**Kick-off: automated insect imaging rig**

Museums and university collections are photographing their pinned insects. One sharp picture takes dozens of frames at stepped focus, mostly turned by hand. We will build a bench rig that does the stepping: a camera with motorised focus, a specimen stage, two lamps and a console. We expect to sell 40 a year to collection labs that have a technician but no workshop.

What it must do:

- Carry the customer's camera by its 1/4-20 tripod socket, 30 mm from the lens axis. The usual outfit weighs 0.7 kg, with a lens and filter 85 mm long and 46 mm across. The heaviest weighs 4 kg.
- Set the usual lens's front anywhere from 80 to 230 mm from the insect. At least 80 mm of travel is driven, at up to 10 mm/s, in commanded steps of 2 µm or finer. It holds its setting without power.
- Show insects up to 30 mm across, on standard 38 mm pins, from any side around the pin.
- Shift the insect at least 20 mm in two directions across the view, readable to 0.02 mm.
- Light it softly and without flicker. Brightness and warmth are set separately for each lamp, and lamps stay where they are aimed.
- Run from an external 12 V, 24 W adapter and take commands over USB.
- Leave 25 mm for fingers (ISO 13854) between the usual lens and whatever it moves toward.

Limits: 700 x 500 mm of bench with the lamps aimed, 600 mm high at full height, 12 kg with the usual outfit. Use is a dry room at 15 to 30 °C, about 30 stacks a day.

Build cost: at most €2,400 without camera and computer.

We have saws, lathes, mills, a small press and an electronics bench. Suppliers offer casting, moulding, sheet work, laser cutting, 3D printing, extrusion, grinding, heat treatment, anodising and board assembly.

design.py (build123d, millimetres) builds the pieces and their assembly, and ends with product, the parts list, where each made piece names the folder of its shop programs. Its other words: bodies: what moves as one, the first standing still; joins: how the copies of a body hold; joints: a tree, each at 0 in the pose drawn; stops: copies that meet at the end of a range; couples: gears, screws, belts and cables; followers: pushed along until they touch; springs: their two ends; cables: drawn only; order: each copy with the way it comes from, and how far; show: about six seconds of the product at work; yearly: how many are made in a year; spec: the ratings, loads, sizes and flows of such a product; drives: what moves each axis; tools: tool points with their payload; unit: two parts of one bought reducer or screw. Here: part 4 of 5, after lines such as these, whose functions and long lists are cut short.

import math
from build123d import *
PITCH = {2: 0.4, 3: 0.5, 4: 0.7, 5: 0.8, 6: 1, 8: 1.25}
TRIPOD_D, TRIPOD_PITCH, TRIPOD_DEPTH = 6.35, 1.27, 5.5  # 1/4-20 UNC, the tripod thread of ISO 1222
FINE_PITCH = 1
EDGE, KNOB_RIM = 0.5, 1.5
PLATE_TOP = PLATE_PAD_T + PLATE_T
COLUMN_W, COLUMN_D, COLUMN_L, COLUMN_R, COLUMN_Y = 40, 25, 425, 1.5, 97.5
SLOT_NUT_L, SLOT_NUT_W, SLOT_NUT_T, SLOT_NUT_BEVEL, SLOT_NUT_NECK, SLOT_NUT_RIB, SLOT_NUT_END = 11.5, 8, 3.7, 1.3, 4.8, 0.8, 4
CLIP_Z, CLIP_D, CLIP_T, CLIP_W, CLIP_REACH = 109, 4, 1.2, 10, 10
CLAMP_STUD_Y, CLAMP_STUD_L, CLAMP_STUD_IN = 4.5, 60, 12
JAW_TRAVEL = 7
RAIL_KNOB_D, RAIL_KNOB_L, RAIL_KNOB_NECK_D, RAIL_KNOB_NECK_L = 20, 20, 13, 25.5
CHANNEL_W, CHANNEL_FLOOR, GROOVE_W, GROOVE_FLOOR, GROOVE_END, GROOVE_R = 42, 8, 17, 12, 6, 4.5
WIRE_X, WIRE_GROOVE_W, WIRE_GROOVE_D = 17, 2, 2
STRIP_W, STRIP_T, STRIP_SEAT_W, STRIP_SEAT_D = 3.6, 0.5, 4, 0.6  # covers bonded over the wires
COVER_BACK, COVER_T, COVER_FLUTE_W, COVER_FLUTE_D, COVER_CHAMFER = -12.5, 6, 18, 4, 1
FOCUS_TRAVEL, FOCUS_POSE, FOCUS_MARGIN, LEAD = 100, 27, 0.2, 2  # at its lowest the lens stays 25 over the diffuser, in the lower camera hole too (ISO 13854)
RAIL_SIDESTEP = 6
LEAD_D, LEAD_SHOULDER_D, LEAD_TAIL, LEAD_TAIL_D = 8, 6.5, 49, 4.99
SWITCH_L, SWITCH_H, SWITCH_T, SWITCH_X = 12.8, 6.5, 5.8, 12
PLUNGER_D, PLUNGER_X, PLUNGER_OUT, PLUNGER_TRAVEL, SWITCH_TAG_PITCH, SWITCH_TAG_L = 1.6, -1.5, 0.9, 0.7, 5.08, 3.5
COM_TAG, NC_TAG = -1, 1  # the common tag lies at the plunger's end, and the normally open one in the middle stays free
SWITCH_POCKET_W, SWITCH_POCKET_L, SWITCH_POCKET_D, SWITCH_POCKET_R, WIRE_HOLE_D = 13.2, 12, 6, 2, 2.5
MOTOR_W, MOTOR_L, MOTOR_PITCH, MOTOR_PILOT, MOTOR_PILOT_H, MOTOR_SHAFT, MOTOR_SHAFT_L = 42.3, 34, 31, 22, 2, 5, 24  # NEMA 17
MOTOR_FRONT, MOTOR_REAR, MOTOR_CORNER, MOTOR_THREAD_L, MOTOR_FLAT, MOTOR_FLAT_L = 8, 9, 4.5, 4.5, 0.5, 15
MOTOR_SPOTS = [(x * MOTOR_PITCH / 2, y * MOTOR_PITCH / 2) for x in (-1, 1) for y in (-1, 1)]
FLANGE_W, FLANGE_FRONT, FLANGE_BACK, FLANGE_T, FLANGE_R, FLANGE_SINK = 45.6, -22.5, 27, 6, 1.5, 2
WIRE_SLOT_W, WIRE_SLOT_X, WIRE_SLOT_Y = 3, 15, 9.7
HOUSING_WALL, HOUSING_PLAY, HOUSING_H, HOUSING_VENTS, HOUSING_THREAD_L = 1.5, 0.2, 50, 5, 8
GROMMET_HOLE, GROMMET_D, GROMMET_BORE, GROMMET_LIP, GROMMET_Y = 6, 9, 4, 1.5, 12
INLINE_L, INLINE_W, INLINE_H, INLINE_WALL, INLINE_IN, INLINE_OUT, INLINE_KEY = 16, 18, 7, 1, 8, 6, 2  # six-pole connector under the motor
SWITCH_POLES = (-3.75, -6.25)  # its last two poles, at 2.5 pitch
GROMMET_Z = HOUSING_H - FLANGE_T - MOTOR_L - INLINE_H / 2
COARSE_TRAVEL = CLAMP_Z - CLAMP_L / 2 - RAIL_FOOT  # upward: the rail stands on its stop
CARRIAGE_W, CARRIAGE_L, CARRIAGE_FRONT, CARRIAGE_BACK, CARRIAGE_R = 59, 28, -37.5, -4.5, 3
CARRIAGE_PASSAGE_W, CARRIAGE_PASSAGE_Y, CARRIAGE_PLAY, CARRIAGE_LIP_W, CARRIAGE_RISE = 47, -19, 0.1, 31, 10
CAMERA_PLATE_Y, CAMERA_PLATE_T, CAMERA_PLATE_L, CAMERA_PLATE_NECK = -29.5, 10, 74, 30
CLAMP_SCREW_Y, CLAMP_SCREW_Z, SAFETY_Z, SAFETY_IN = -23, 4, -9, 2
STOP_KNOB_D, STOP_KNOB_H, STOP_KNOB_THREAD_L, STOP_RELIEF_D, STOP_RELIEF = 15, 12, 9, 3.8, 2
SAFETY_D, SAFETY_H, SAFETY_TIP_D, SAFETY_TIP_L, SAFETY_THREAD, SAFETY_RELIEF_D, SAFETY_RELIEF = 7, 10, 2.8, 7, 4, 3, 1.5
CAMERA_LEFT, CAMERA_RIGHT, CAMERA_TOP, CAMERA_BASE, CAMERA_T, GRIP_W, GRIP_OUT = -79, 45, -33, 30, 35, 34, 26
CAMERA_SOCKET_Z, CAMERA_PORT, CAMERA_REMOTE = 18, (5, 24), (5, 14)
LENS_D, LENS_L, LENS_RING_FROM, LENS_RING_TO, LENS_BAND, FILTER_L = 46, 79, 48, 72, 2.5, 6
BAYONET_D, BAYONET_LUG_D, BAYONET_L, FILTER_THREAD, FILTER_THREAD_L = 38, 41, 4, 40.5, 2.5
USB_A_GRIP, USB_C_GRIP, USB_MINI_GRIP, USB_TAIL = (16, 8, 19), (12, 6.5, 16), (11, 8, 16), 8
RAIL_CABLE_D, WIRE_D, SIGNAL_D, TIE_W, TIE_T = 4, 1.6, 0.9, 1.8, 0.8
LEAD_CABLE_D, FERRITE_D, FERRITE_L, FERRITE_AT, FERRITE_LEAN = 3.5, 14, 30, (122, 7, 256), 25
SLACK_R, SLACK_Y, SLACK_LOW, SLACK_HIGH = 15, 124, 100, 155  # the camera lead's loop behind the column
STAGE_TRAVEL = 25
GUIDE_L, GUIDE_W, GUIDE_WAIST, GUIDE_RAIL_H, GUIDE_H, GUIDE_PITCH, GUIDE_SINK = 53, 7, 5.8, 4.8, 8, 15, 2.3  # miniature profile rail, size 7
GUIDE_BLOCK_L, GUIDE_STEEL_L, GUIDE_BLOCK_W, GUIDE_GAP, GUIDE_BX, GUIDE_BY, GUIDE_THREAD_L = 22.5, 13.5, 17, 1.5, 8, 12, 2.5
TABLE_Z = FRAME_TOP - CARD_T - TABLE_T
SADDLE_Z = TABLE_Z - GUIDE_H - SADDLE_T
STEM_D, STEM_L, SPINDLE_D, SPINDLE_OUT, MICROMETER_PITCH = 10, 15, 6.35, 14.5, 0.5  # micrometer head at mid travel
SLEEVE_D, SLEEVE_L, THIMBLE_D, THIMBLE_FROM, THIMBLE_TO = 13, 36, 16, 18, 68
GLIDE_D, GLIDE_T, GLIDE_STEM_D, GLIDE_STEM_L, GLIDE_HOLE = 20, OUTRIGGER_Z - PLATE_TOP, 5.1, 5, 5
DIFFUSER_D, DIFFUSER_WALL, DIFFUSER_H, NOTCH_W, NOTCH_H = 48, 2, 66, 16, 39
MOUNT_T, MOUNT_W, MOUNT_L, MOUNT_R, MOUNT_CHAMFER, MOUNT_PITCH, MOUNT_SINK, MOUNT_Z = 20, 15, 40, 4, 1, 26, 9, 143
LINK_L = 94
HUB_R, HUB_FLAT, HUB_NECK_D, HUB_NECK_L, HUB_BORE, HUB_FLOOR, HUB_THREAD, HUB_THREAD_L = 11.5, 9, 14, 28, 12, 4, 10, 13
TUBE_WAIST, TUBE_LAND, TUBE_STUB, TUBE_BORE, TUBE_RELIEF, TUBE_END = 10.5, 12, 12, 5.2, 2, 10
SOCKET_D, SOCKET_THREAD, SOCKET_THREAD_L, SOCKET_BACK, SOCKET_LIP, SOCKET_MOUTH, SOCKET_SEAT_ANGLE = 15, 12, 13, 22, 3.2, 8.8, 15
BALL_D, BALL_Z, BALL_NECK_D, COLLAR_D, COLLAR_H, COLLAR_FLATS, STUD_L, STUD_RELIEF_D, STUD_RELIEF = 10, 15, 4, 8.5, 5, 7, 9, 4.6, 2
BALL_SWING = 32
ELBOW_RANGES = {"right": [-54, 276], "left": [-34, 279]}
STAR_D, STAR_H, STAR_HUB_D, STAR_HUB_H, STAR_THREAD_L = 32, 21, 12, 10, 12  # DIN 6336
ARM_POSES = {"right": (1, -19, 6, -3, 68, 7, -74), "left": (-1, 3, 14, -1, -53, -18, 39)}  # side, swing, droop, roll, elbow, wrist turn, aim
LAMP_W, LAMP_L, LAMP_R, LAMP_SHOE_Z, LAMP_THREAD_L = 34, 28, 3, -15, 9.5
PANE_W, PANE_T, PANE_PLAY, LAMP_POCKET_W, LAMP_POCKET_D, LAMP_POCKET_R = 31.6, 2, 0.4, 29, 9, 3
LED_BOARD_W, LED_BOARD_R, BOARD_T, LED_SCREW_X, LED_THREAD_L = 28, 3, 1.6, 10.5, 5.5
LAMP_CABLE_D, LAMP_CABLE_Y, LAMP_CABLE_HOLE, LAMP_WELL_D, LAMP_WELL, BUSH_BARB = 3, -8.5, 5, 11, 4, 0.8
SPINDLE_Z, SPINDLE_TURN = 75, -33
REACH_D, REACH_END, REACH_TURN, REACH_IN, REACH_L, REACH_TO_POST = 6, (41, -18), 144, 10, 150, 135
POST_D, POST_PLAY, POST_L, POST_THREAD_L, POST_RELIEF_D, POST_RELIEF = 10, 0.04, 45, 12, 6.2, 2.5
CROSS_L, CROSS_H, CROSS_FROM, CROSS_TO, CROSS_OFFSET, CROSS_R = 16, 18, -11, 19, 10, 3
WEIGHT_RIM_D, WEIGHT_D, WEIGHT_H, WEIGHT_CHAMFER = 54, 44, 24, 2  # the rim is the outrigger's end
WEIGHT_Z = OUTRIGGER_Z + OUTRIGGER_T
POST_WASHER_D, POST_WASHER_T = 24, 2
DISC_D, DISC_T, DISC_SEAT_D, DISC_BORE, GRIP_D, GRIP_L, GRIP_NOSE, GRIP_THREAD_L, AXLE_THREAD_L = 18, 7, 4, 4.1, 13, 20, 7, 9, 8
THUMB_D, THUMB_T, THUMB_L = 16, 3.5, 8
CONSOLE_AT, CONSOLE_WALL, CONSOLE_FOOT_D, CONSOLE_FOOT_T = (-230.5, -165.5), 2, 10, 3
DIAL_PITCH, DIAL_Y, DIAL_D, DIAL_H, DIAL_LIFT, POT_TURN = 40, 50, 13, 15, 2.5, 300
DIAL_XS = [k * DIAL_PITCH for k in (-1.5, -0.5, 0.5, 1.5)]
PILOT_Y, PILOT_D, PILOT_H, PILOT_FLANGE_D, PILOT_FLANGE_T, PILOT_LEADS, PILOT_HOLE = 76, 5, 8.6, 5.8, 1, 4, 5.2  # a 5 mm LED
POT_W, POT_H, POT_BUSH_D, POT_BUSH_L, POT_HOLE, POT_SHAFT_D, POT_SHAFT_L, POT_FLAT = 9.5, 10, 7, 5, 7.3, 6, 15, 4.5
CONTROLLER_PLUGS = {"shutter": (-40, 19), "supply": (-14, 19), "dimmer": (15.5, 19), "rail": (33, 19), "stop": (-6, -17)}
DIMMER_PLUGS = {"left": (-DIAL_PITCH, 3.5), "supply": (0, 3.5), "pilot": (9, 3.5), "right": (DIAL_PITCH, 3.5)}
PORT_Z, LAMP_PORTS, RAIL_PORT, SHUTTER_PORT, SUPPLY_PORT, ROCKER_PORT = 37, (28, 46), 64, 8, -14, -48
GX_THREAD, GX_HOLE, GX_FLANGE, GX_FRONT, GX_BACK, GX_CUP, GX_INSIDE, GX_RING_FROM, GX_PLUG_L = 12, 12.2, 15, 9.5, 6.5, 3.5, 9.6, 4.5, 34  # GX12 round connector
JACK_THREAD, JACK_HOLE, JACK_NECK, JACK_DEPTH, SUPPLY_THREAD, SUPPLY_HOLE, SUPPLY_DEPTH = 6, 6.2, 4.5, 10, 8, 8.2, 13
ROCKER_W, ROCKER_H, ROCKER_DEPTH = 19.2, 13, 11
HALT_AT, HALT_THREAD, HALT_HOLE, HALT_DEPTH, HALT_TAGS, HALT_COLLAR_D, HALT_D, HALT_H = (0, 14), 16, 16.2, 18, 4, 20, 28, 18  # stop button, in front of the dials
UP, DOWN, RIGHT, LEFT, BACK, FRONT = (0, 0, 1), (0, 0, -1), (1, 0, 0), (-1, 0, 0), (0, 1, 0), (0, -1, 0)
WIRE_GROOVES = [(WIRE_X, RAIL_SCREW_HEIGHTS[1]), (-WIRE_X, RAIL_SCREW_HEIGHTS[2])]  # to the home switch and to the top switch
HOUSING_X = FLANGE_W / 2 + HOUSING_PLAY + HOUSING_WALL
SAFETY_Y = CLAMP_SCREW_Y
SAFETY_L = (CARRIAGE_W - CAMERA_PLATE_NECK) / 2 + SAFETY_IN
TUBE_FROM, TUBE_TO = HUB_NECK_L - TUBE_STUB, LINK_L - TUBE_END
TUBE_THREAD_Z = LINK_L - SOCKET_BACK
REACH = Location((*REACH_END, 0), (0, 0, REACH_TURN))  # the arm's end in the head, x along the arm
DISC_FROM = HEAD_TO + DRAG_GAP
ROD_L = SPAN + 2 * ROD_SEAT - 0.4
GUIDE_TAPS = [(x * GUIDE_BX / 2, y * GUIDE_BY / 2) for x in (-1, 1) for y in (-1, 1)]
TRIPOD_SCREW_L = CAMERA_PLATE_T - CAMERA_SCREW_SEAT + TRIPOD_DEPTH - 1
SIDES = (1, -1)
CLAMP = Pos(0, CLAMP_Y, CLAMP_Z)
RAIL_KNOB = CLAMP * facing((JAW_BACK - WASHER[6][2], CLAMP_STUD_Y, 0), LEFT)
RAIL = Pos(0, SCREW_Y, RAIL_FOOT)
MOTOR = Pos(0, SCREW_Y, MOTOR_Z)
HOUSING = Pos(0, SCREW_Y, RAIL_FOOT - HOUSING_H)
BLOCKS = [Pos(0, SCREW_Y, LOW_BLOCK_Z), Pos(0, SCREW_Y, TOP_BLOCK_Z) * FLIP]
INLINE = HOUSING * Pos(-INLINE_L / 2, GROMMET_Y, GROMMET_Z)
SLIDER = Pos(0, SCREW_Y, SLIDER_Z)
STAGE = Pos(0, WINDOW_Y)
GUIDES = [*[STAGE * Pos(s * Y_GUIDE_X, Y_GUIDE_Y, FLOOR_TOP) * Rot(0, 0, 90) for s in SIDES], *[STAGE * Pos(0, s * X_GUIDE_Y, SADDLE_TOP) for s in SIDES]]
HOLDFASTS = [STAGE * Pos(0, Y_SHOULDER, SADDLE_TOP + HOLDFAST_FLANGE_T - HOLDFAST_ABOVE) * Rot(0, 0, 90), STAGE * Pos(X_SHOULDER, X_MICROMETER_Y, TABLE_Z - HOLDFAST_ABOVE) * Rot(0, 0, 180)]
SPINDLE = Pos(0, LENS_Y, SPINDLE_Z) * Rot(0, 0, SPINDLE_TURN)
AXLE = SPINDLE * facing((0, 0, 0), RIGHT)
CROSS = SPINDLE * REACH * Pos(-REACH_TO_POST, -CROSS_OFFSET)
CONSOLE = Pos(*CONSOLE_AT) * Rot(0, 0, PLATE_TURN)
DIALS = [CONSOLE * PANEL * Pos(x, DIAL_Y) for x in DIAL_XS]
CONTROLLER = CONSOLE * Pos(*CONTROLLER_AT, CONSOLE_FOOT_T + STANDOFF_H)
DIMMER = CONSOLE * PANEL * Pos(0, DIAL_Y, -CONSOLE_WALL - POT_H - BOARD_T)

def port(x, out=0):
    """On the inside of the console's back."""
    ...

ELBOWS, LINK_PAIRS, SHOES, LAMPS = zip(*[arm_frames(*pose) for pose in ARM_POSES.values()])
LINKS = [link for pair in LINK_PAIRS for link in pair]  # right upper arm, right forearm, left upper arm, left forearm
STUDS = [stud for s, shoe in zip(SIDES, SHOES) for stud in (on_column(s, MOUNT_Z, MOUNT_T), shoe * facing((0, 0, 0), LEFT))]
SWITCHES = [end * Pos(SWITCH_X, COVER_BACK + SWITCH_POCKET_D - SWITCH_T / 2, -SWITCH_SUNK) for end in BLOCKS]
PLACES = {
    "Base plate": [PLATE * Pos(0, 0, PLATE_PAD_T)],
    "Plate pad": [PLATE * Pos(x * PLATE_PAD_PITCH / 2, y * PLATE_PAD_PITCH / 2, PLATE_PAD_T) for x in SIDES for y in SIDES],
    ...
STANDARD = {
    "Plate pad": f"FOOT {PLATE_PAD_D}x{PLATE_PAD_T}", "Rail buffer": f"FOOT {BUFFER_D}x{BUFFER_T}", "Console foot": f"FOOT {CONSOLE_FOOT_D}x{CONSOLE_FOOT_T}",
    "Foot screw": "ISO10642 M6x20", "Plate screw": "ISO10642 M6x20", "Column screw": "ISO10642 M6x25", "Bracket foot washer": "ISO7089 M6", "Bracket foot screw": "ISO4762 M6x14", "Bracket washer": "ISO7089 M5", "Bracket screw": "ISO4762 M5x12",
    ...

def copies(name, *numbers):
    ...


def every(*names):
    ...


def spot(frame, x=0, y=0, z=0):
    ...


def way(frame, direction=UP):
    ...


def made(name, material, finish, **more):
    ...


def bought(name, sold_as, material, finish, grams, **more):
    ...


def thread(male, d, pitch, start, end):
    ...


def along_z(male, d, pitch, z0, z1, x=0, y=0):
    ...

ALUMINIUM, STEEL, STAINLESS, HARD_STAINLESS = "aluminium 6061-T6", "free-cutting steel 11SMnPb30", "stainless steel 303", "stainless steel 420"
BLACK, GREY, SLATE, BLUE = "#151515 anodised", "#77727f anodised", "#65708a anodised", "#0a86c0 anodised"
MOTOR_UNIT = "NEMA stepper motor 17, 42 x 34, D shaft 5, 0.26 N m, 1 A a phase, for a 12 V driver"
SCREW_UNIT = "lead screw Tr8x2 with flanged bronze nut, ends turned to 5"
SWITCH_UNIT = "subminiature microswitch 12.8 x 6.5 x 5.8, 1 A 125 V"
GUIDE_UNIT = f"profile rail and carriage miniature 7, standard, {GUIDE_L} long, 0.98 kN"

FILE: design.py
MICROMETER_UNIT = "micrometer head 0 to 25 mm, 0.01 mm, stem 10"
CAMERA_UNIT = "mirrorless camera with 60 mm macro lens and filter, own battery"
POT_UNIT = "PCB potentiometer 9 mm, 10k linear, M7 bush, D shaft 15"

PIECES = {
    **made("Base plate", ALUMINIUM, "#2b2a28 anodised"),
    **made("Stage frame", ALUMINIUM, BLACK),
    **made("Frame foot", ALUMINIUM, BLACK),
    **made("Column", "aluminium 6063-T6", BLACK),
    **made("Column cap", "PA12", "#b9b5ad plastic"),
    **made("Column bracket", ALUMINIUM, BLACK),
    **made("Rail clamp", ALUMINIUM, BLACK),
    **made("Rail clamp jaw", ALUMINIUM, BLACK),
    **made("Rail clamp knob", ALUMINIUM, BLACK),
    **made("Jaw spring", "spring steel", "zinc steel"),
    **made("Rail base", ALUMINIUM, GREY),
    **made("Rail cover", ALUMINIUM, GREY),
    **made("Short wire cover", "PET", "black plastic"),
    **made("Long wire cover", "PET", "black plastic"),
    **made("End block", ALUMINIUM, GREY),
    **made("Motor plate", ALUMINIUM, GREY),
    **made("Motor cover", "PA12", "#65708a plastic"),
    **made("Slider", ALUMINIUM, BLACK),
    **made("Carriage", ALUMINIUM, SLATE, threads=[thread(False, SAFETY_THREAD, PITCH[4], (-CARRIAGE_W / 2, SAFETY_Y, SAFETY_Z), (-CARRIAGE_LIP_W / 2, SAFETY_Y, SAFETY_Z))]),
    **made("Camera plate", ALUMINIUM, SLATE, threads=[along_z(False, 5, PITCH[5], 0, -STOP_KNOB_THREAD_L - 1.5, y=CAMERA_PLATE_T / 2)]),
    **made("Camera clamp knob", ALUMINIUM, BLUE),
    **made("Plate stop knob", ALUMINIUM, BLUE, threads=[along_z(True, 5, PITCH[5], -STOP_RELIEF, -STOP_KNOB_THREAD_L)]),
    **made("Plate safety screw", ALUMINIUM, BLUE, threads=[along_z(True, SAFETY_THREAD, PITCH[4], -SAFETY_RELIEF, SAFETY_TIP_L - SAFETY_L)]),
    **made("Stage floor", ALUMINIUM, BLACK),
    **made("Stage saddle", ALUMINIUM, BLACK),
    **made("Stage table", ALUMINIUM, BLACK),
    **made("Stage hanger", ALUMINIUM, BLACK),
    **made("Outrigger", ALUMINIUM, BLACK),
    **made("Micrometer bracket", ALUMINIUM, BLACK),
    **made("Stage spring", "spring steel", "zinc steel"),
    **made("Background card", "card", "#e4e5ee paper"),
    **made("Diffuser tube", "acrylic", "white plastic"),
    **made("Arm mount", ALUMINIUM, BLACK, threads=[along_z(False, TRIPOD_D, TRIPOD_PITCH, MOUNT_T, MOUNT_T - STUD_L - 2)]),
    **made("Ball stud", HARD_STAINLESS, "stainless steel", threads=[along_z(True, TRIPOD_D, TRIPOD_PITCH, -STUD_RELIEF, -STUD_L)]),
    **made("Ball socket", ALUMINIUM, BLACK, threads=[along_z(False, SOCKET_THREAD, FINE_PITCH, -SOCKET_BACK, SOCKET_THREAD_L - SOCKET_BACK)]),
    **made("Ball cup", "brass C360", "brass"),
    **made("Push rod", HARD_STAINLESS, "stainless steel"),
    **made("Arm tube", ALUMINIUM, BLACK, threads=[along_z(True, HUB_THREAD, FINE_PITCH, TUBE_FROM, HUB_NECK_L - TUBE_RELIEF), along_z(True, SOCKET_THREAD, FINE_PITCH, TUBE_THREAD_Z, TUBE_TO)]),
    **made("Elbow hub", ALUMINIUM, BLACK, threads=[along_z(False, HUB_THREAD, FINE_PITCH, HUB_NECK_L, HUB_NECK_L - HUB_THREAD_L)]),
    **made("Elbow wedge", HARD_STAINLESS, "stainless steel"),
    **made("Friction washer", "phenolic laminate", "#3a2c20 plastic"),
    **made("Lamp shoe", ALUMINIUM, BLACK, threads=[thread(False, TRIPOD_D, TRIPOD_PITCH, (0, 0, 0), (STUD_L + 1, 0, 0))]),
    **made("Lamp housing", ALUMINIUM, "#3b3b3e anodised"),
    **made("Lamp window", "acrylic", "white plastic"),
    **made("LED board", "FR4", "white plastic"),
    **made("Holder foot", STEEL, "blackened steel", threads=[along_z(False, 8, PITCH[8], WEIGHT_H, WEIGHT_H - POST_THREAD_L)]),
    **made("Holder post", STAINLESS, "stainless steel", threads=[along_z(True, 8, PITCH[8], -POST_RELIEF, -POST_THREAD_L)]),
    **made("Cross clamp", ALUMINIUM, BLACK),
    **made("Holder arm", STAINLESS, "stainless steel"),
    **made("Holder head", ALUMINIUM, "#6a7177 anodised"),
    **made("Specimen spindle", STAINLESS, "stainless steel", threads=[along_z(True, 4, PITCH[4], DISC_FROM + DISC_T - 1, DISC_FROM + DISC_T + AXLE_THREAD_L)]),
    **made("Spindle collar", "acetal (POM)", "#d5d0c6 plastic"),
    **made("Spindle knob", "brass C360", "brass", threads=[along_z(False, 4, PITCH[4], 0, GRIP_THREAD_L)]),
    **made("Console hood", "PA12", "#cfc9c0 plastic"),
    **made("Console tray", "aluminium 5052-H32", "aluminium"),
    **made("Controller board", "FR4", "green plastic"),
    **made("Dimmer board", "FR4", "green plastic"),

    **{name: {"bought": designation} for name, designation in STANDARD.items()},
    "Bearing outer ring": {"bought": "BEARING 695"},
    "Bearing inner ring": {"bought": "BEARING 695"},
    "Pilot lamp": {"bought": STANDARD["Pilot lamp"], "finish": "#4a1414 plastic"},
    "Supply socket": {"bought": "JACK 5.5x2.1"},
    "Power switch": {"bought": "SWITCH rocker"},
    **bought("Slot nut", "slide-in T-nut M5 for a 5 mm groove, steel", "mild steel", "zinc steel", 2.2, threads=[along_z(False, 5, PITCH[5], SLOT_NUT_RIB, -SLOT_NUT_T)]),
    **bought("Clip nut", "slide-in T-nut M4 for a 5 mm groove, steel", "mild steel", "zinc steel", 2.4, threads=[along_z(False, 4, PITCH[4], SLOT_NUT_RIB, -SLOT_NUT_T)]),
    **bought("Cable clip", "nylon P-clip 4 mm, 10 wide, M4, black", "pa6", "black plastic", 0.55),
    **bought("Focus motor", MOTOR_UNIT, "laminated steel", "black paint", 216, threads=[along_z(False, 3, PITCH[3], 0, -MOTOR_THREAD_L, x, y) for x, y in MOTOR_SPOTS]),
    **bought("Focus motor shaft", MOTOR_UNIT, STAINLESS, "ground steel", 4.1),
    **bought("Coupler", "helical beam coupling 19 x 25, bores 5 and 5, clamp type", "aluminium", "aluminium", 16),
    **bought("Lead screw", SCREW_UNIT, "stainless steel 304", "stainless steel", 52),
    **bought("Lead nut", SCREW_UNIT, "bronze", "brass", 8),
    **bought("Guide rod", f"linear shaft 8 f7 x {ROD_L:.1f}, hardened, ground and chromed", "hardened shaft steel", "chrome", 60),
    **bought("Guide bush", "oil-soaked bronze sleeve bearing, bore 8, outside 12, 12 long", "sintered bronze SINT-A50, oil-soaked", "bronze, brass-coloured", 5),
    **bought("Wave washer", "wave spring washer for bearing 624, 12.6 x 10 x 0.2, 15 N", "spring steel", "bright steel", 0.072, flexible=True),
    **bought("Limit switch", SWITCH_UNIT, "pbt", "black plastic", 0.5),
    **bought("Switch plunger", SWITCH_UNIT, "pbt", "red plastic", 0.01),
    **bought("Motor lead socket", "wire-to-wire connector, socket housing, 6 poles at 2.5 mm, 3 A", "pa6", "black plastic", 1.6),
    **bought("Motor lead plug", "wire-to-wire connector, keyed plug housing, 6 poles at 2.5 mm, 3 A", "pa6", "black plastic", 1.2),
    **bought("Grommet", "rubber grommet for a 6 mm hole, 6 x 4, 1.5 mm panel", "rubber", "black rubber", 0.23, flexible=True),
    **bought("Rail cable tie", "nylon cable tie 1.8 wide, black, cut off", "pa6", "black plastic", 0.04),
    **bought("Camera", CAMERA_UNIT, "magnesium", "#141414 plastic", 470, threads=[thread(False, TRIPOD_D, TRIPOD_PITCH, (0, CAMERA_BASE, CAMERA_SOCKET_Z), (0, CAMERA_BASE - TRIPOD_DEPTH, CAMERA_SOCKET_Z))]),
    **bought("Camera lens", CAMERA_UNIT, "pc", "#181818 plastic", 185, threads=[along_z(False, FILTER_THREAD, 0.5, -LENS_L, FILTER_THREAD_L + EDGE - LENS_L)]),
    **bought("Lens ring", CAMERA_UNIT, "aluminium", "aluminium", 4),
    **bought("Lens filter", CAMERA_UNIT, "glass", "black plastic", 14, threads=[along_z(True, FILTER_THREAD, 0.5, -LENS_L - LENS_BAND, FILTER_THREAD_L - LENS_L)]),
    **bought("Camera screw", "camera screw 1/4-20 x 9.5, low head", STAINLESS, "stainless steel", 5, threads=[along_z(True, TRIPOD_D, TRIPOD_PITCH, 0, -TRIPOD_SCREW_L)]),
    **bought("Camera plug", "USB plug, USB-C, moulded on a 3.5 mm cable", "pvc", "black plastic", 3),
    **bought("Console plug", "USB plug, mini-B, moulded on a 3.5 mm cable", "pvc", "black plastic", 3),
    **bought("Computer plug", "USB plug, USB-A, moulded on a 3.5 mm cable", "pvc", "black plastic", 6),
    **bought("Ferrite", "clip-on ferrite for 3.5 mm cable, 14 x 30", "ferrite", "#303030 plastic", 12),
    **bought("Guide rail", GUIDE_UNIT, "bearing steel", "ground steel", 12),
    **bought("Guide block", GUIDE_UNIT, "bearing steel", "ground steel", 10, threads=[along_z(False, 2, PITCH[2], GUIDE_H, GUIDE_H - GUIDE_THREAD_L, x, y) for x, y in GUIDE_TAPS]),
    **bought("Micrometer sleeve", MICROMETER_UNIT, "steel", "chrome", 33, threads=[along_z(False, SPINDLE_D, MICROMETER_PITCH, -SLEEVE_L, STAGE_TRAVEL / 2 - SLEEVE_L)]),
    **bought("Micrometer thimble", MICROMETER_UNIT, "steel", "#55575f paint", 58, threads=[along_z(True, SPINDLE_D, MICROMETER_PITCH, -SLEEVE_L - STAGE_TRAVEL / 2, STAGE_TRAVEL - SLEEVE_L)]),
    **bought("Spring peg", "grooved pin with neck 3 x 10, DIN 1469", "steel", "zinc steel", 0.5),
    **bought("Glide", f"push-in glide {GLIDE_D} x {GLIDE_T}, ribbed stem for a {GLIDE_HOLE} mm hole", "acetal (POM)", "#303030 plastic", 1),
    **bought("Star knob", "star knob 32, M6 threaded bush, DIN 6336", "pa6, glass-filled", "black plastic", 11, threads=[along_z(False, 6, PITCH[6], 0, STAR_THREAD_L)]),
    **bought("Lamp cable bush", "rubber strain relief sleeve for 3 mm cable, hole 5", "rubber", "black rubber", 0.3, flexible=True),
    **bought("Lamp cable tie", "nylon cable tie 1.8 wide, black, cut off", "pa6", "black plastic", 0.03),
    **bought("Post washer", "large washer ISO7093 M8, 24 x 2, zinc steel", "mild steel", "zinc steel", 6.2),
    **bought("Thumb screw", "knurled thumb screw M4 x 8, DIN 653, black", "steel", "blackened steel", 6, threads=[along_z(True, 4, PITCH[4], 0, -THUMB_L)]),
    **bought("Pin block", "silicone cord 5 x 8", "silicone", "white rubber", 0.2, flexible=True),
    **bought("Pinned insect", "insect pin 0.5 x 38 with specimen", "stainless steel", "#6b3a1e plastic", 0.1, prop=True),
    **bought("Potentiometer", POT_UNIT, "zinc steel", "zinc steel", 3.4, threads=[along_z(True, POT_BUSH_D, 0.75, POT_H, POT_H + POT_BUSH_L)]),
    **bought("Potentiometer shaft", POT_UNIT, "aluminium", "aluminium", 1.1),
    **bought("Potentiometer nut", "panel nut M7 x 0.75", "nickel brass", "nickel", 0.7, threads=[along_z(False, POT_BUSH_D, 0.75, 0, 2)]),
    **bought("Dial", "control knob for shaft 6 mm D, 13 x 15, black", "abs", "matt black plastic", 1.7),
    **bought("Lamp socket", "GX aviation connector, 12 mm panel socket, 3 pins, 125 V, 5 A", "zinc alloy", "nickel", 6, threads=[along_z(True, GX_THREAD, FINE_PITCH, 0, GX_FRONT)]),
    **bought("Rail socket", "GX aviation connector, 12 mm panel socket, 6 pins, 125 V, 3 A", "zinc alloy", "nickel", 6.3, threads=[along_z(True, GX_THREAD, FINE_PITCH, 0, GX_FRONT)]),
    **bought("Round socket nut", "panel nut M12 x 1", "nickel brass", "nickel", 1, threads=[along_z(False, GX_THREAD, FINE_PITCH, 0, 2)]),
    **bought("Lamp plug", "GX aviation plug GX12-3, 3 contacts, 125 V, 5 A", "zinc alloy", "nickel", 12.4, threads=[along_z(False, GX_THREAD, FINE_PITCH, GX_RING_FROM, GX_FRONT)]),
    **bought("Rail plug", "GX aviation plug GX12-6, 6 contacts, 125 V, 3 A", "zinc alloy", "nickel", 12.7, threads=[along_z(False, GX_THREAD, FINE_PITCH, GX_RING_FROM, GX_FRONT)]),
    **bought("Shutter socket", "panel socket for a 3.5 mm phone plug, three poles", "pa6, glass-filled", "black plastic", 1.2, threads=[along_z(True, JACK_THREAD, 0.5, 0, JACK_NECK)]),
    **bought("Shutter socket nut", "panel nut M6 x 0.5", "nickel brass", "nickel", 0.4, threads=[along_z(False, JACK_THREAD, 0.5, 0, 1.8)]),
    **bought("Stop button", "emergency stop button for a 16 mm hole, latching, twist to release, two normally closed contacts, 30 V DC, 2 A", "pa6, glass-filled", "red plastic", 15, threads=[along_z(True, HALT_THREAD, FINE_PITCH, 0, -HALT_DEPTH)]),
    **bought("Stop button nut", "panel nut M16 x 1", "nickel brass", "nickel", 1.5, threads=[along_z(False, HALT_THREAD, FINE_PITCH, 0, 2)]),
}


def arm_bodies(k, side):
    link = ("Elbow hub", "Arm tube", "Ball socket", "Ball cup", "Push rod", "Elbow wedge")
    return {
        f"{side} upper arm": [*[f"{name}-{2 * k - 1}" for name in link], f"Friction washer-{k}", f"Elbow washer-{k}"],
        f"{side} forearm": [*[f"{name}-{2 * k}" for name in link], f"Elbow bolt-{k}", f"Star knob-{k}"],
        f"{side} lamp": [f"Ball stud-{2 * k}", *[f"{name}-{k}" for name in ("Lamp shoe", "Lamp screw", "Lamp housing", "LED board", "Lamp window", "Lamp cable bush", "Lamp cable tie")], *copies("LED board screw", 2 * k - 1, 2 * k)],
    }


ARMS = list(enumerate(ARM_POSES, 1))
DIAL_NUMBERS = range(1, len(DIAL_XS) + 1)

# Star knobs, thumb screws and the camera's three blue screws are drawn tight, and move with what they clamp
# Wedges, push rods and cups slide a few tenths as an arm is locked, but count as part of their link
# The camera's ferrite hangs on its lead alone, but counts as part of the carriage
BODIES = {
    "stand": ["Base plate-1", "Stage frame-1", "Column-1"],
    "clamp knob": ["Rail clamp knob-1"],
    "clamp jaw": ["Rail clamp jaw-1", "Jaw washer-1", "Jaw spring-1"],
    "rail": every("Rail base", "Rail cover", "Rail screw", "Rail stop screw", "Cover screw", "End block", "Bearing outer ring", "Limit switch", "Guide rod", "Rod screw", "Motor plate", "Focus motor", "Motor screw", "Motor cover", "Motor cover screw", "Grommet", "Rail cable tie",
                  "Short wire cover", "Long wire cover", "Wave washer", "Motor lead socket", "Motor lead plug"),
    "lead screw": every("Lead screw", "Coupler", "Focus motor shaft", "Bearing inner ring"),
    "home plunger": ["Switch plunger-1"],
    "top plunger": ["Switch plunger-2"],
    "carriage": every("Slider", "Guide bush", "Lead nut", "Lead nut screw", "Carriage", "Carriage screw", "Camera plate", "Camera screw", "Camera clamp stud", "Camera clamp knob", "Plate stop knob", "Plate safety screw",
                      "Camera", "Camera lens", "Lens ring", "Lens filter", "Camera plug") + ["Ferrite-1"],
    "y thimble": ["Micrometer thimble-1"],
    "saddle": ["Stage saddle-1", "Saddle anvil-1", *copies("Guide block", 1, 2), *copies("Guide block screw", *range(1, 9)), *copies("Guide rail", 3, 4), *copies("Guide rail screw", *range(9, 17)), *copies("Spring peg", 2, 3),
               "Micrometer bracket-1", *copies("Micrometer bracket screw", 1, 2), "Micrometer set screw-1", "Micrometer sleeve-1", "Stage spring-2"],
    "x thimble": ["Micrometer thimble-2"],
    "table": ["Stage table-1", *copies("Guide block", 3, 4), *copies("Guide block screw", *range(9, 17)), "Spring peg-4", "Background card-1", "Micrometer bracket-2", *copies("Micrometer bracket screw", 3, 4), "Micrometer set screw-2",
              "Micrometer sleeve-2", *copies("Stage hanger", 5, 6), *every("Outrigger", "Outrigger screw", "Glide", "Holder foot", "Post washer", "Holder post")],
    "diffuser": ["Diffuser tube-1"],
    **{name: members for k, side in ARMS for name, members in arm_bodies(k, side).items()},
    "cross clamp": every("Cross clamp", "Thumb screw"),
    "holder arm": every("Holder arm", "Holder head", "Head set screw"),
    "spindle": every("Specimen spindle", "Drag ring", "Spindle collar", "Spindle knob", "Pin block", "Pinned insect"),
    **{f"dial {k}": [f"Dial-{k}", f"Potentiometer shaft-{k}"] for k in DIAL_NUMBERS},
}


def pairs(name, host, how):
    """Joins each copy of a piece to its share of the host's copies."""
    many, few = copies(name), copies(host)
    return [[copy, few[k * len(few) // len(many)], how] for k, copy in enumerate(many)]


JOINS = [
    *pairs("Plate pad", "Base plate", "glue"), *pairs("Rail buffer", "Rail clamp", "glue"), *pairs("Console foot", "Console tray", "glue"), *pairs("Column cap", "Column", "glue"),
    *pairs("Limit switch", "End block", "glue"), *pairs("Lamp window", "Lamp housing", "glue"), *pairs("Pilot lamp", "Console hood", "glue"),
    *pairs("Short wire cover", "Rail base", "glue"), *pairs("Long wire cover", "Rail base", "glue"), *pairs("Motor lead socket", "Focus motor", "glue"),
    *pairs("Background card", "Stage table", "rests"),
    *pairs("Jaw pin", "Rail clamp", "press"), *pairs("Bearing inner ring", "Lead screw", "press"), *pairs("Guide bush", "Slider", "press"),
    *pairs("Saddle anvil", "Stage saddle", "press"), *pairs("Floor anvil", "Stage floor", "press"), *pairs("Pin block", "Specimen spindle", "press"), *pairs("Glide", "Outrigger", "press"),
    *[[peg, f"Stage {plate}-1", "press"] for peg, plate in zip(copies("Spring peg"), ("floor", "saddle", "saddle", "table"))],
    *pairs("Coupler", "Lead screw", "clamp"), *pairs("Coupler", "Focus motor shaft", "clamp"),
    *pairs("Grommet", "Motor cover", "snap"), *pairs("Lamp cable bush", "Lamp housing", "snap"), *pairs("Potentiometer", "Dimmer board", "solder"),
    # Thread lock on what a hand turns; each socket is set to its ball before it cures
    *pairs("Clamp stud", "Rail clamp", "glue"), *pairs("Camera clamp stud", "Camera clamp knob", "glue"), *pairs("Spindle knob", "Specimen spindle", "glue"), *pairs("Holder post", "Holder foot", "glue"),
    *pairs("Arm tube", "Elbow hub", "glue"), *pairs("Ball socket", "Arm tube", "glue"),
    *[join for k, _ in ARMS for join in ([f"Ball stud-{2 * k - 1}", f"Arm mount-{k}", "glue"], [f"Ball stud-{2 * k}", f"Lamp shoe-{k}", "glue"])],
    # The elbow's bolt is bonded in the lower wedge, so that it doesn't turn with the knob
    *[[f"Elbow bolt-{k}", f"Elbow wedge-{2 * k}", "glue"] for k, _ in ARMS],
    *pairs("Camera plug", "Camera", "press"), *pairs("Motor lead plug", "Motor lead socket", "press"), *pairs("Dial", "Potentiometer shaft", "press"),  # pushed home against springs inside
    *pairs("Hood insert", "Console hood", "press"), *pairs("Standoff", "Console tray", "press"),  # the inserts are melted in and the standoffs clinched, both drawn at their holes' size
    *pairs("Power switch", "Console hood", "snap"),
]


def joint(name, kind, on, moves, frame, travel=None, axis=UP, **more):
    return {"name": name, "type": kind, "on": on, "moves": moves, "at": spot(frame), "axis": way(frame, axis), **({"range": travel} if travel else {}), **more}


def ball_range(axis, middle):
    """How far a link along `axis` tilts and leans in a socket that opens about `middle`."""
    axis, middle = Vector(axis), Vector(middle)
    tilt = axis.cross(min(map(Vector, (RIGHT, BACK, UP)), key=lambda v: abs(v.dot(axis)))).normalized()
    ranges = {"turn": [-180, 180]}
    for name, about in (("tilt", tilt), ("lean", axis.cross(tilt))):
        ahead, aside = axis.dot(middle), about.cross(axis).dot(middle)
        centre, half = math.degrees(math.atan2(aside, ahead)), math.degrees(math.acos(math.cos(math.radians(BALL_SWING)) / math.hypot(ahead, aside)))
        ranges[name] = [round(centre - half), round(centre + half)]
    return ranges


def arm_joints(k, side):
    upper, fore, shoulder, wrist = (*LINK_PAIRS[k - 1], *STUDS[2 * k - 2:2 * k])
    sign, bent, swing = ARM_POSES[side][0], abs(ARM_POSES[side][4]), ball_range(way(upper, DOWN), way(shoulder))
    level, straight = {f"{side} shoulder.{name}": sum(swing[name]) / 2 for name in ("tilt", "lean")}, {f"{side} elbow": 180 - bent}
    return [
        joint(f"{side} shoulder", "ball", "stand", f"{side} upper arm", upper * Pos(0, 0, LINK_L), swing, DOWN, after={**straight, f"{side} wrist.turn": 180}, holds_by=[f"Ball cup-{2 * k - 1}", f"Ball stud-{2 * k - 1}"]),
        joint(f"{side} elbow", "hinge", f"{side} upper arm", f"{side} forearm", ELBOWS[k - 1], ELBOW_RANGES[side], (0, 0, sign), after=level, holds_by=[f"Friction washer-{k}", f"Elbow hub-{2 * k}"]),
        joint(f"{side} wrist", "ball", f"{side} forearm", f"{side} lamp", fore * Pos(0, 0, LINK_L), ball_range(way(fore), way(wrist, DOWN)), after={**level, **straight}, holds_by=[f"Ball cup-{2 * k}", f"Ball stud-{2 * k}"]),
    ]


MICROMETER_TURN = 360 * STAGE_TRAVEL / 2 / MICROMETER_PITCH
RAIL_KNOB_TURN = 360 * JAW_TRAVEL / PITCH[6]
FOCUS_RANGE = [-FOCUS_POSE, FOCUS_TRAVEL - FOCUS_POSE]
STAGE_RANGE = [-STAGE_TRAVEL / 2, STAGE_TRAVEL / 2]
CROSS_DROP = SPINDLE_Z - CROSS_H / 2 - (WEIGHT_Z + WEIGHT_H + POST_WASHER_T)
CROSS_LIFT = POST_L - CROSS_DROP
REACH_BACK = REACH_TO_POST - 24.2  # until the spindle's knob meets the thumb screw
REACH_OUT = REACH_L - REACH_TO_POST + CROSS_L / 2

JOINTS = [
    joint("rail clamp", "screw", "stand", "clamp knob", RAIL_KNOB, [0, RAIL_KNOB_TURN], pitch=PITCH[6]),
    joint("clamp jaw", "slide", "stand", "clamp jaw", RAIL_KNOB, [0, JAW_TRAVEL], after={"rail clamp": RAIL_KNOB_TURN}),
    joint("coarse height", "slide", "stand", "rail", CLAMP, [0, COARSE_TRAVEL], after={"rail clamp": 180}, holds_by=["Rail clamp-1", "Rail base-1"]),
    joint("focus", "slide", "rail", "carriage", SLIDER, FOCUS_RANGE, after={"diffuser": 0}),
    joint("lead screw", "hinge", "rail", "lead screw", MOTOR),
    *[joint(f"{end} switch", "slide", "rail", f"{end} plunger", switch * Pos(PLUNGER_X, 0), [0, PLUNGER_TRAVEL], DOWN) for end, switch in zip(("home", "top"), SWITCHES)],
    joint("y micrometer", "screw", "saddle", "y thimble", HOLDFASTS[0], [-MICROMETER_TURN, MICROMETER_TURN], RIGHT, pitch=MICROMETER_PITCH, after={"diffuser": 0}),
    joint("stage y", "slide", "stand", "saddle", STAGE * Pos(0, 0, SADDLE_Z), STAGE_RANGE, BACK),
    joint("x micrometer", "screw", "table", "x thimble", HOLDFASTS[1], [-MICROMETER_TURN, MICROMETER_TURN], RIGHT, pitch=MICROMETER_PITCH, after={"diffuser": 0}),
    joint("stage x", "slide", "saddle", "table", STAGE * Pos(0, 0, TABLE_Z), STAGE_RANGE, RIGHT),
    joint("diffuser", "slide", "table", "diffuser", PLACES["Diffuser tube"][0], [0, NOTCH_H + EDGE], loose=True),
    *[one for k, side in ARMS for one in arm_joints(k, side)],
    joint("holder swing", "turn-slide", "table", "cross clamp", CROSS, {"slide": [-CROSS_DROP, CROSS_LIFT], "turn": [-180, 180]}, comes_out=True, after={"holder swing.turn": 180}, holds_by=["Thumb screw-1", "Holder post-1"]),
    joint("holder reach", "turn-slide", "cross clamp", "holder arm", PLACES["Holder arm"][0], {"slide": [-REACH_BACK, REACH_OUT], "turn": [-180, 180]}, DOWN, comes_out=True, after={"holder swing.turn": 180},
          holds_by=["Thumb screw-2", "Holder arm-1"]),
    joint("specimen turn", "hinge", "holder arm", "spindle", AXLE, holds_by=["Drag ring-1", "Holder head-1"]),
    *[joint(f"dial {k}", "hinge", "stand", f"dial {k}", DIALS[k - 1], [-POT_TURN / 2, POT_TURN / 2], DOWN) for k in DIAL_NUMBERS],
]


def put(name, *numbers, side=UP, travel=40, **more):
    """Steps for the copies of a piece, each from that side of its own; those that come the same way go in together."""
    steps = {}
    for copy in copies(name, *numbers):
        direction = tuple(way(PLACES[name][int(copy.split("-")[-1]) - 1], side))
        steps.setdefault(direction, {"put": [], "from": list(direction), "travel": travel, **more})["put"].append(copy)
    return list(steps.values())


def put_unit(number, *names, side=UP, travel=40):
    return [{"put": [f"{name}-{number}" for name in names], "from": way(PLACES[names[0]][number - 1], side), "travel": travel}]


def from_inside(name):
    """Up into the hood, then back through its wall."""
    return [{"put": copies(name), "path": [way(CONSOLE, (0, -22, 0)), [0, 0, -50]]}]


def first(*names):
    return [{"put": list(names)}]


def group(name, *steps, **fitting):
    return [{"group": name, "steps": [step for run in steps for step in run]}, {"put": [f"@{name}"], **{key.rstrip("_"): value for key, value in fitting.items()}}]


def guide_steps(*numbers):
    """Rails with their blocks; each block is slid off the inner screws in turn."""
    steps = []
    for k in numbers:
        steps += put_unit(k, "Guide rail", "Guide block") + put("Guide rail screw", 4 * k - 3, 4 * k - 2)
        for screw, shift in ((4 * k - 1, GUIDE_PITCH), (4 * k, -GUIDE_PITCH)):
            steps += put("Guide rail screw", screw, aside={f"Guide block-{k}": way(GUIDES[k - 1], (shift, 0, 0))})
    return steps


def micrometer_group(k, name, side):
    return group(name, first(f"Micrometer bracket-{k}"), put_unit(k, "Micrometer sleeve", "Micrometer thimble", side=DOWN), put("Micrometer set screw", k), from_=side, travel=30) + put("Micrometer bracket screw", 2 * k - 1, 2 * k)


def end_block_group(k, name, *inside):
    """It slides over its bearing, which is on the screw already."""
    return group(name, first(f"End block-{k}"), *inside, put_unit(k, "Limit switch", "Switch plunger"), from_=way(BLOCKS[k - 1], DOWN), travel=LEAD_TAIL + 20)


def link_steps(k):
    """The stud is set straight in its socket, and passes in from behind."""
    out, stud = Vector(way(LINKS[k - 1])), Vector(way(STUDS[k - 1], DOWN))
    bend = {"turn": {"at": spot(LINKS[k - 1], z=LINK_L), "axis": list(stud.cross(out).normalized()), "angle": stud.get_angle(out)}} if stud.get_angle(out) > 0.1 else {}
    ball = group(f"ball {k}", first(f"Ball socket-{k}"), [{"put": [f"Ball stud-{k}"], "from": list(-out), "travel": 55, **bend}], from_=list(out), travel=30)
    return first(f"Elbow hub-{k}") + put("Elbow wedge", k) + put("Arm tube", k) + put("Push rod", k, travel=90) + put("Ball cup", k) + ball


def arm_group(k, side):
    lamp = group(f"{side} lamp", first(f"Lamp housing-{k}"), put("Lamp cable bush", k, side=DOWN), put("Lamp cable tie", k), put("LED board", k), put("LED board screw", 2 * k - 1, 2 * k), put("Lamp window", k), from_=way(SHOES[k - 1], DOWN), travel=20)
    forearm = group(f"{side} forearm", link_steps(2 * k), put("Lamp shoe", k, side=RIGHT), lamp, put("Lamp screw", k), from_=way(ELBOWS[k - 1], DOWN), travel=20)
    return group(f"{side} arm", link_steps(2 * k - 1), put("Friction washer", k, side=DOWN), forearm, put("Elbow bolt", k, travel=60), put("Elbow washer", k), put("Star knob", k), from_=way(STUDS[2 * k - 2]), travel=120)


STAGE_GROUP = group(
    "stage", first("Stage floor-1"), put("Spring peg", 1), put("Floor anvil"), put("Stage hanger", 1, 2, 3, 4), put("Floor screw"), guide_steps(1, 2), put("Stage spring", 1, side=DOWN, travel=20),
    group("saddle", first("Stage saddle-1"), put("Spring peg", 2, 3), put("Saddle anvil"), micrometer_group(1, "y micrometer", UP), from_=UP, travel=30),
    put("Guide block screw", *range(1, 9)), guide_steps(3, 4), put("Stage spring", 2, side=DOWN, travel=20),
    group("table", first("Stage table-1"), put("Spring peg", 4), micrometer_group(2, "x micrometer", DOWN), put("Stage hanger", 5, 6, side=DOWN), put("Outrigger screw", 1, 2), from_=UP, travel=30), put("Guide block screw", *range(9, 17)),
    group("outrigger", first("Outrigger-1"), put("Holder foot"), put("Outrigger screw", 5, 6), put("Glide", side=DOWN), put("Post washer"), put("Holder post"), from_=DOWN, travel=30), put("Outrigger screw", 3, 4),
    from_=DOWN, travel=45)

RAIL_GROUP = group(
    "focus rail", first("Rail base-1"), put("Short wire cover"), put("Long wire cover"),
    group("drive", first("Slider-1"), put("Guide bush"), put_unit(1, "Lead nut", "Lead screw", side=DOWN, travel=150), put("Lead nut screw"),
          *[put_unit(k, "Bearing outer ring", "Bearing inner ring", side=DOWN, travel=LEAD_TAIL + 5) for k in (1, 2)], put("Guide rod", travel=170),
          end_block_group(1, "thrust block"), end_block_group(2, "top block", put("Wave washer")), put("Rod screw"), put("Coupler", side=DOWN),
          group("motor", first("Motor plate-1"), put_unit(1, "Focus motor", "Focus motor shaft", side=DOWN), put("Motor screw"), put("Motor lead socket", side=DOWN), from_=DOWN, travel=30), from_=FRONT, travel=50),
    put("Rail screw"), put("Rail stop screw"), put("Motor lead plug", side=LEFT),
    group("motor cover", first("Motor cover-1"), put("Grommet"), [{"put": ["Rail cable tie-1"], "in_place": "tied"}], from_=DOWN, travel=HOUSING_H + 5), put("Motor cover screw"),
    put("Rail cover", side=FRONT), put("Cover screw"), put("Carriage", side=FRONT), put("Carriage screw"),
    path=[[-RAIL_SIDESTEP, 0, 0], [0, -60, 0]])

HOLDER_GROUP = group(
    "holder", first("Cross clamp-1"), put("Thumb screw", 1), put("Holder arm", travel=REACH_L + 15), put("Thumb screw", 2),
    group("spindle head", first("Holder head-1"), put("Specimen spindle", side=DOWN), put("Drag ring"), put("Spindle collar"), put("Spindle knob"), put("Pin block", side=DOWN), put("Pinned insect", side=DOWN), from_=way(SPINDLE * REACH, RIGHT), travel=20),
    put("Head set screw"), from_=UP, travel=30)

STAND_GROUP = group(
    "stand", first("Stage frame-1"), put("Frame foot", side=DOWN), put("Foot screw"), STAGE_GROUP, put("Hanger screw"), put("Background card", travel=10), HOLDER_GROUP,
    put("Column"), put("Column screw"), put("Slot nut", 1, 2, side=RIGHT, travel=COLUMN_L), put("Clip nut", side=RIGHT, travel=COLUMN_L), put("Slot nut", 3, 4, side=RIGHT, travel=COLUMN_L), put("Slot nut", 5, 6, side=RIGHT, travel=COLUMN_L), put("Column cap"),
    put("Column bracket"), put("Bracket foot washer"), put("Bracket foot screw"), put("Bracket washer"), put("Bracket screw"), put("Cable clip"), put("Clip screw"), put("Arm mount"), put("Mount screw"),
    group("rail clamp", first("Rail clamp-1"), put("Jaw pin"), put("Rail buffer", side=DOWN), from_=FRONT, travel=30), put("Clamp washer"), put("Clamp screw"),
    RAIL_GROUP, put("Rail clamp jaw", side=LEFT),
    group("jaw knob", first("Rail clamp knob-1"), put("Clamp stud", travel=CLAMP_STUD_L + RAIL_KNOB_L), put("Jaw spring", side=DOWN, travel=CLAMP_STUD_L), put("Jaw washer", side=DOWN), from_=LEFT, travel=30), *[arm_group(k, side) for k, side in ARMS],
    from_=UP, travel=30)

CAMERA_GROUP = group("camera", first(*every("Camera", "Camera lens", "Lens ring", "Lens filter")), put("Camera plate", side=BACK), put("Camera screw"), path=[[0, 0, -CARRIAGE_L - 2], [0, -100, 0]])

CONSOLE_GROUP = group(
    "console", first("Console hood-1"), put("Hood insert"), put("Pilot lamp", side=DOWN),
    from_inside("Lamp socket"), from_inside("Rail socket"), put("Round socket nut"), from_inside("Shutter socket"), put("Shutter socket nut"), put("Supply socket"), from_inside("Supply socket nut"), put("Power switch"), put("Stop button"), put("Stop button nut", travel=50),
    group("dimmer", first("Dimmer board-1"), *[put_unit(k, "Potentiometer", "Potentiometer shaft") for k in DIAL_NUMBERS], path=[way(DIMMER, (0, 0, -POT_SHAFT_L - 1)), [0, 0, -40]]), put("Potentiometer nut"), put("Dial"),
    group("tray", first("Console tray-1"), put("Standoff", side=DOWN), put("Controller board"), put("Board screw"), put("Console foot", side=DOWN), from_=DOWN, travel=40), put("Tray screw"),
    from_=UP, travel=60)

ORDER = [
    *first("Base plate-1"), *put("Plate pad", side=DOWN), *STAND_GROUP, *put("Plate screw"),
    {"put": ["Diffuser tube-1"], "from": list(UP), "travel": DIFFUSER_H + 10},
    *CAMERA_GROUP, *put("Plate stop knob", travel=20), *put("Plate safety screw"), *group("clamp screw", first("Camera clamp knob-1"), put("Camera clamp stud", side=DOWN), from_=RIGHT, travel=30),
    *put("Camera plug"), *put("Ferrite"), *put("Computer plug", side=DOWN), *CONSOLE_GROUP, *put("Lamp plug"), *put("Rail plug"), *put("Console plug"),
]

WORLD = Location()


def via(body, frame, x=0, y=0, z=0, heading=None):
    """A point on a cable's way."""
    return body, spot(frame, x, y, z), heading and way(frame, heading)


def laid(*points, frame=WORLD, body="stand"):
    return [via(body, frame, *point) for point in points]


def cable(d, *points, finish="black rubber"):
    """Where no heading is given, the cable runs from the point before toward the point after."""
    through = []
    for k, (body, at, heading) in enumerate(points):
        before, after = Vector(points[max(k - 1, 0)][1]), Vector(points[min(k + 1, len(points) - 1)][1])
        legs = [leg.normalized() for leg in (Vector(at) - before, after - Vector(at)) if leg.length]
        through.append([body, at, [round(v, 3) for v in heading or sum(legs, Vector()).normalized()]])
    return {"d": d, "finish": finish, "through": through}


def over_desk(x, d, lane):
    """From a plug on the console's back, over the desk and up onto the plate."""
    r = d / 2 + 0.1
    return [via("stand", port(x), z=GX_PLUG_L - 4, heading=UP), via("stand", port(x), z=GX_PLUG_L + 6, heading=UP), via("stand", CONSOLE, x + 2, 150 + lane, r, BACK),
            via("stand", CONSOLE, 68, 190 + lane, PLATE_TOP - 2), via("stand", CONSOLE, 92, 196 + lane, PLATE_TOP + r + 0.5, RIGHT)]


def on_plate(d, *spots):
    return laid(*[(x, y, PLATE_TOP + d / 2 + 0.1) for x, y in spots])


def up_column(side):
    """Over the frame's back edge and through a clip."""
    x, y = side * (COLUMN_W / 2 + CLIP_T + CLIP_D / 2), COLUMN_Y + CLIP_REACH
    return laid((x, 142, 22), (x, 127, 52), (x, y, CLIP_Z - 16, UP), (x, y, CLIP_Z + 16, UP))

def slack_loop():
    """One turn above the clip, for the coarse height and the focus together."""
    return laid((0, SLACK_Y, SLACK_HIGH, LEFT), (-SLACK_R, SLACK_Y, SLACK_HIGH - SLACK_R, DOWN), (-SLACK_R, SLACK_Y, SLACK_LOW + SLACK_R, DOWN), (0, SLACK_Y, SLACK_LOW, RIGHT), (SLACK_R, SLACK_Y, SLACK_LOW + SLACK_R, UP))


def lamp_end(k, side):
    return [via(f"{side} lamp", LAMPS[k - 1], 0, LAMP_CABLE_Y, z, UP) for z in (-LAMP_L - 4, -LAMP_POCKET_D - 0.2)]


def from_socket(y):
    """A pole of the connector under the motor."""
    return via("rail", INLINE, INLINE_L, y, 0, RIGHT)


def to_switch(k, tag):
    """From under the motor, up beside it, through the motor plate and along a covered groove of the rail base."""
    groove, height = WIRE_GROOVES[k - 1]
    s, lane, low, beside = math.copysign(1, groove), tag / 2, GROMMET_Z - HOUSING_H, MOTOR_W / 2 + 0.95
    x, y, wall = groove + s * lane, WIRE_SLOT_Y + lane, CHANNEL_FLOOR + (STRIP_SEAT_D + WIRE_GROOVE_D) / 2
    if s > 0:
        under = [(beside - 4, y, low, RIGHT) if tag == NC_TAG else (beside, y - 4, low, BACK), (beside, y, low + 4, UP)]
    else:
        under = [(16 if tag == NC_TAG else beside, lane + 1, low, FRONT), (11, lane - 4, low, LEFT), (4 - beside, lane - 4, low, LEFT), (-beside, lane - 4, low + 4, UP)]
    way_up = [(s * beside, y, -FLANGE_T - 1, UP), (x, wall, 0.3, UP), (x, wall, height - 3, UP), (x, wall - 3, height, FRONT), (x, COVER_BACK + SWITCH_POCKET_D + 0.5, height, FRONT)]
    tips = -SWITCH_H - SWITCH_TAG_L
    past_free_tag = [(0, 0, tips - SIGNAL_D, LEFT)] if tag == COM_TAG else []
    return [*laid(*under, *way_up, frame=RAIL, body="rail"), *laid(*past_free_tag, (tag * SWITCH_TAG_PITCH, 0.8, tips + 0.3), frame=SWITCHES[k - 1], body="rail")]


def backward(points):
    return [(body, at, heading and [-v for v in heading]) for body, at, heading in reversed(points)]


def at_plug(body, place, grip, heading):
    """Along a USB plug's tail, into the plug (DOWN) or out of it (UP)."""
    return [via(body, place, z=grip[2] + z, heading=heading) for z in (0.2, USB_TAIL + 2)[::heading[2]]]


def through_ferrite(body, place):
    return [via(body, place, z=z, heading=UP) for z in (-FERRITE_L / 2 - 2, FERRITE_L / 2 + 2)]


def to_controller(plug):
    return [via("stand", CONTROLLER, *CONTROLLER_PLUGS[plug], z, DOWN) for z in (BOARD_T + 11, BOARD_T + 0.2)]


def to_dimmer(plug, aside=0):
    x, y = DIMMER_PLUGS[plug]
    return [via("stand", DIMMER, x + aside, y + out, BOARD_T + 2.5, FRONT) for out in (10, 0)]


ROCKER_TAGS = [via("stand", port(ROCKER_PORT, CONSOLE_WALL), x, 0, -ROCKER_DEPTH - 6, UP) for x in (3.5, -3.5)]
SUPPLY_TAGS = [via("stand", port(SUPPLY_PORT, CONSOLE_WALL), x, 0, -SUPPLY_DEPTH, DOWN) for x in (-2, 2)]

# Supply rails
#   12 V, 2 A: an external adapter, through the supply socket, the power switch, a 2 A fuse and a diode on the controller board.
#     Focus motor, 1 A a phase: the stop button's first contact, then the A4988 module on the controller board; four cores of the rail cable, and the connector under the motor.
#     Lamps, a warm and a cool string of 100 mA each: four current sinks on the dimmer board; the two lamp leads.
#     Pilot lamp, 5 mA: a resistor on the dimmer board.
#   5 V, 100 mA: the microcontroller module's regulator, for the driver's logic and the optocouplers. A diode before it keeps USB power off the 12 V rail.
#     Home and top switches, normally closed and in series: input D2; two cores of the rail cable, and the connector under the motor. A wire runs to each NC tag, and a link joins the COM tags.
#     Stop button's second contact, normally closed: input D3. Once it opens, the driver stays off until a new homing command, which must then run up to the top switch, away from a caught hand.
#     Shutter socket, for a camera that is released by wire: two optocouplers close its ring (wake) and its tip (release).
#   USB: one lead from the computer commands the microcontroller; another brings the live view and the exposures, and releases the camera, which runs on its own battery.
#   The stop button and the power switch cut the drive; the screw locks itself, so there is no brake.
# The rail cable is gripped by its clip. The thinner camera lead is guided by its own, and draws on its loop behind the column when the camera is raised.
CABLES = [
    cable(RAIL_CABLE_D, *over_desk(RAIL_PORT, RAIL_CABLE_D, 0), *on_plate(RAIL_CABLE_D, (-160, 85), (-105, 140), (-60, 163), (-35, 161)), *up_column(-1), *laid((-25, 108, 175, UP), (-40, 92, 224, FRONT), (-52, 72, 192, DOWN)),
          *laid((-52, GROMMET_Y + 1, 24, DOWN), (-34, GROMMET_Y, GROMMET_Z, RIGHT), (-HOUSING_X + 2, GROMMET_Y, GROMMET_Z, RIGHT), frame=HOUSING, body="rail"), via("rail", INLINE, -INLINE_OUT, heading=RIGHT)),
    cable(LEAD_CABLE_D, *at_plug("stand", PLACES["Computer plug"][0], USB_A_GRIP, UP), *through_ferrite("stand", PLACES["Ferrite"][1]), *laid((-285, 102, 2), (-255, 110, 6), (-230, 114, PLATE_TOP + 3)),
          *on_plate(LEAD_CABLE_D, (-160, 128), (-95, 162), (-30, 180), (10, 172)), *up_column(1), *slack_loop(), *laid((40, 108, 157), (78, 70, 184)),
          via("carriage", WORLD, 122, 22, 214), *through_ferrite("carriage", PLACES["Ferrite"][0]), via("carriage", WORLD, 97, 2, 287), *at_plug("carriage", PLACES["Camera plug"][0], USB_C_GRIP, DOWN)),
    cable(LEAD_CABLE_D, *at_plug("stand", PLACES["Computer plug"][1], USB_A_GRIP, UP), via("stand", CONSOLE, -130, 95, 3, FRONT), *at_plug("stand", PLACES["Console plug"][0], USB_MINI_GRIP, DOWN)),
    cable(LAMP_CABLE_D, *over_desk(LAMP_PORTS[0], LAMP_CABLE_D, 24), *on_plate(LAMP_CABLE_D, (-162, 108), (-100, 152), (-45, 174), (0, 196), (50, 200), (112, 160), (129, 70), (124, 10)), via("stand", WORLD, 118, -38, 28), via("right lamp", WORLD, 100, -48, 76), *lamp_end(1, "right")),
    cable(LAMP_CABLE_D, *over_desk(LAMP_PORTS[1], LAMP_CABLE_D, 12), *on_plate(LAMP_CABLE_D, (-172, 84), (-150, 58)), via("stand", WORLD, -128, 22, 20), via("left lamp", WORLD, -104, 4, 68), *lamp_end(2, "left")),
    *[cable(SIGNAL_D, from_socket(y), *to_switch(k, NC_TAG), finish="red plastic") for k, y in enumerate(SWITCH_POLES, 1)],
    cable(SIGNAL_D, *backward(to_switch(1, COM_TAG)), *to_switch(2, COM_TAG), finish="black plastic"),
    cable(1, from_socket(4), *laid((16, 20, GROMMET_Z, BACK), (12, 24, GROMMET_Z, LEFT), (0, 25, GROMMET_Z + 5, UP), (0, MOTOR_W / 2, GROMMET_Z + 9, FRONT), frame=HOUSING, body="rail")),  # the motor's four-core ribbon
    cable(WIRE_D, SUPPLY_TAGS[0], via("stand", CONSOLE, -30, 68, PORT_Z - 2), ROCKER_TAGS[0], finish="red plastic"),
    cable(WIRE_D, (*ROCKER_TAGS[1][:2], way(CONSOLE, FRONT)), via("stand", CONSOLE, -48, 70, 31), *to_controller("supply"), finish="red plastic"),
    cable(WIRE_D, SUPPLY_TAGS[1], via("stand", CONSOLE, -20, 73, 31), via("stand", CONSOLE, -31, 75, 27), *to_controller("supply")),
    cable(2, via("stand", port(SHUTTER_PORT), z=-JACK_DEPTH - 3.5, heading=DOWN), via("stand", CONSOLE, -2, 68, 29), via("stand", CONSOLE, -54, 67, 26), *to_controller("shutter")),
    cable(3, via("stand", port(RAIL_PORT), z=-GX_BACK - GX_CUP, heading=DOWN), via("stand", CONSOLE, 52, 68, 29), via("stand", CONSOLE, 24, 74, 30), *to_controller("rail")),
    cable(2, *[(body, at, way(CONSOLE)) for body, at, _ in reversed(to_controller("dimmer"))], via("stand", CONSOLE, -4, 74, 32), *to_dimmer("supply"), finish="red plastic"),
    cable(2, via("stand", PLACES["Stop button"][0], z=-HALT_DEPTH - HALT_TAGS - 1.5, heading=LEFT), *[via("stand", CONTROLLER, CONTROLLER_PLUGS["stop"][0], CONTROLLER_PLUGS["stop"][1] - out, BOARD_T + 2.5, BACK) for out in (10, 0)]),
    cable(2, via("stand", port(LAMP_PORTS[0]), z=-GX_BACK - GX_CUP, heading=DOWN), *to_dimmer("right")),
    cable(2, via("stand", port(LAMP_PORTS[1]), z=-GX_BACK - GX_CUP, heading=DOWN), via("stand", CONSOLE, 34, 73, 41), via("stand", CONSOLE, -28, 72, 41), *to_dimmer("left")),
    *[cable(SIGNAL_D, via("stand", PLACES["Pilot lamp"][0], 1.27 * s, 0, -PILOT_LEADS, DOWN), *to_dimmer("pilot", -s), finish=colour) for s, colour in zip(SIDES, ("red plastic", "black plastic"))],
]
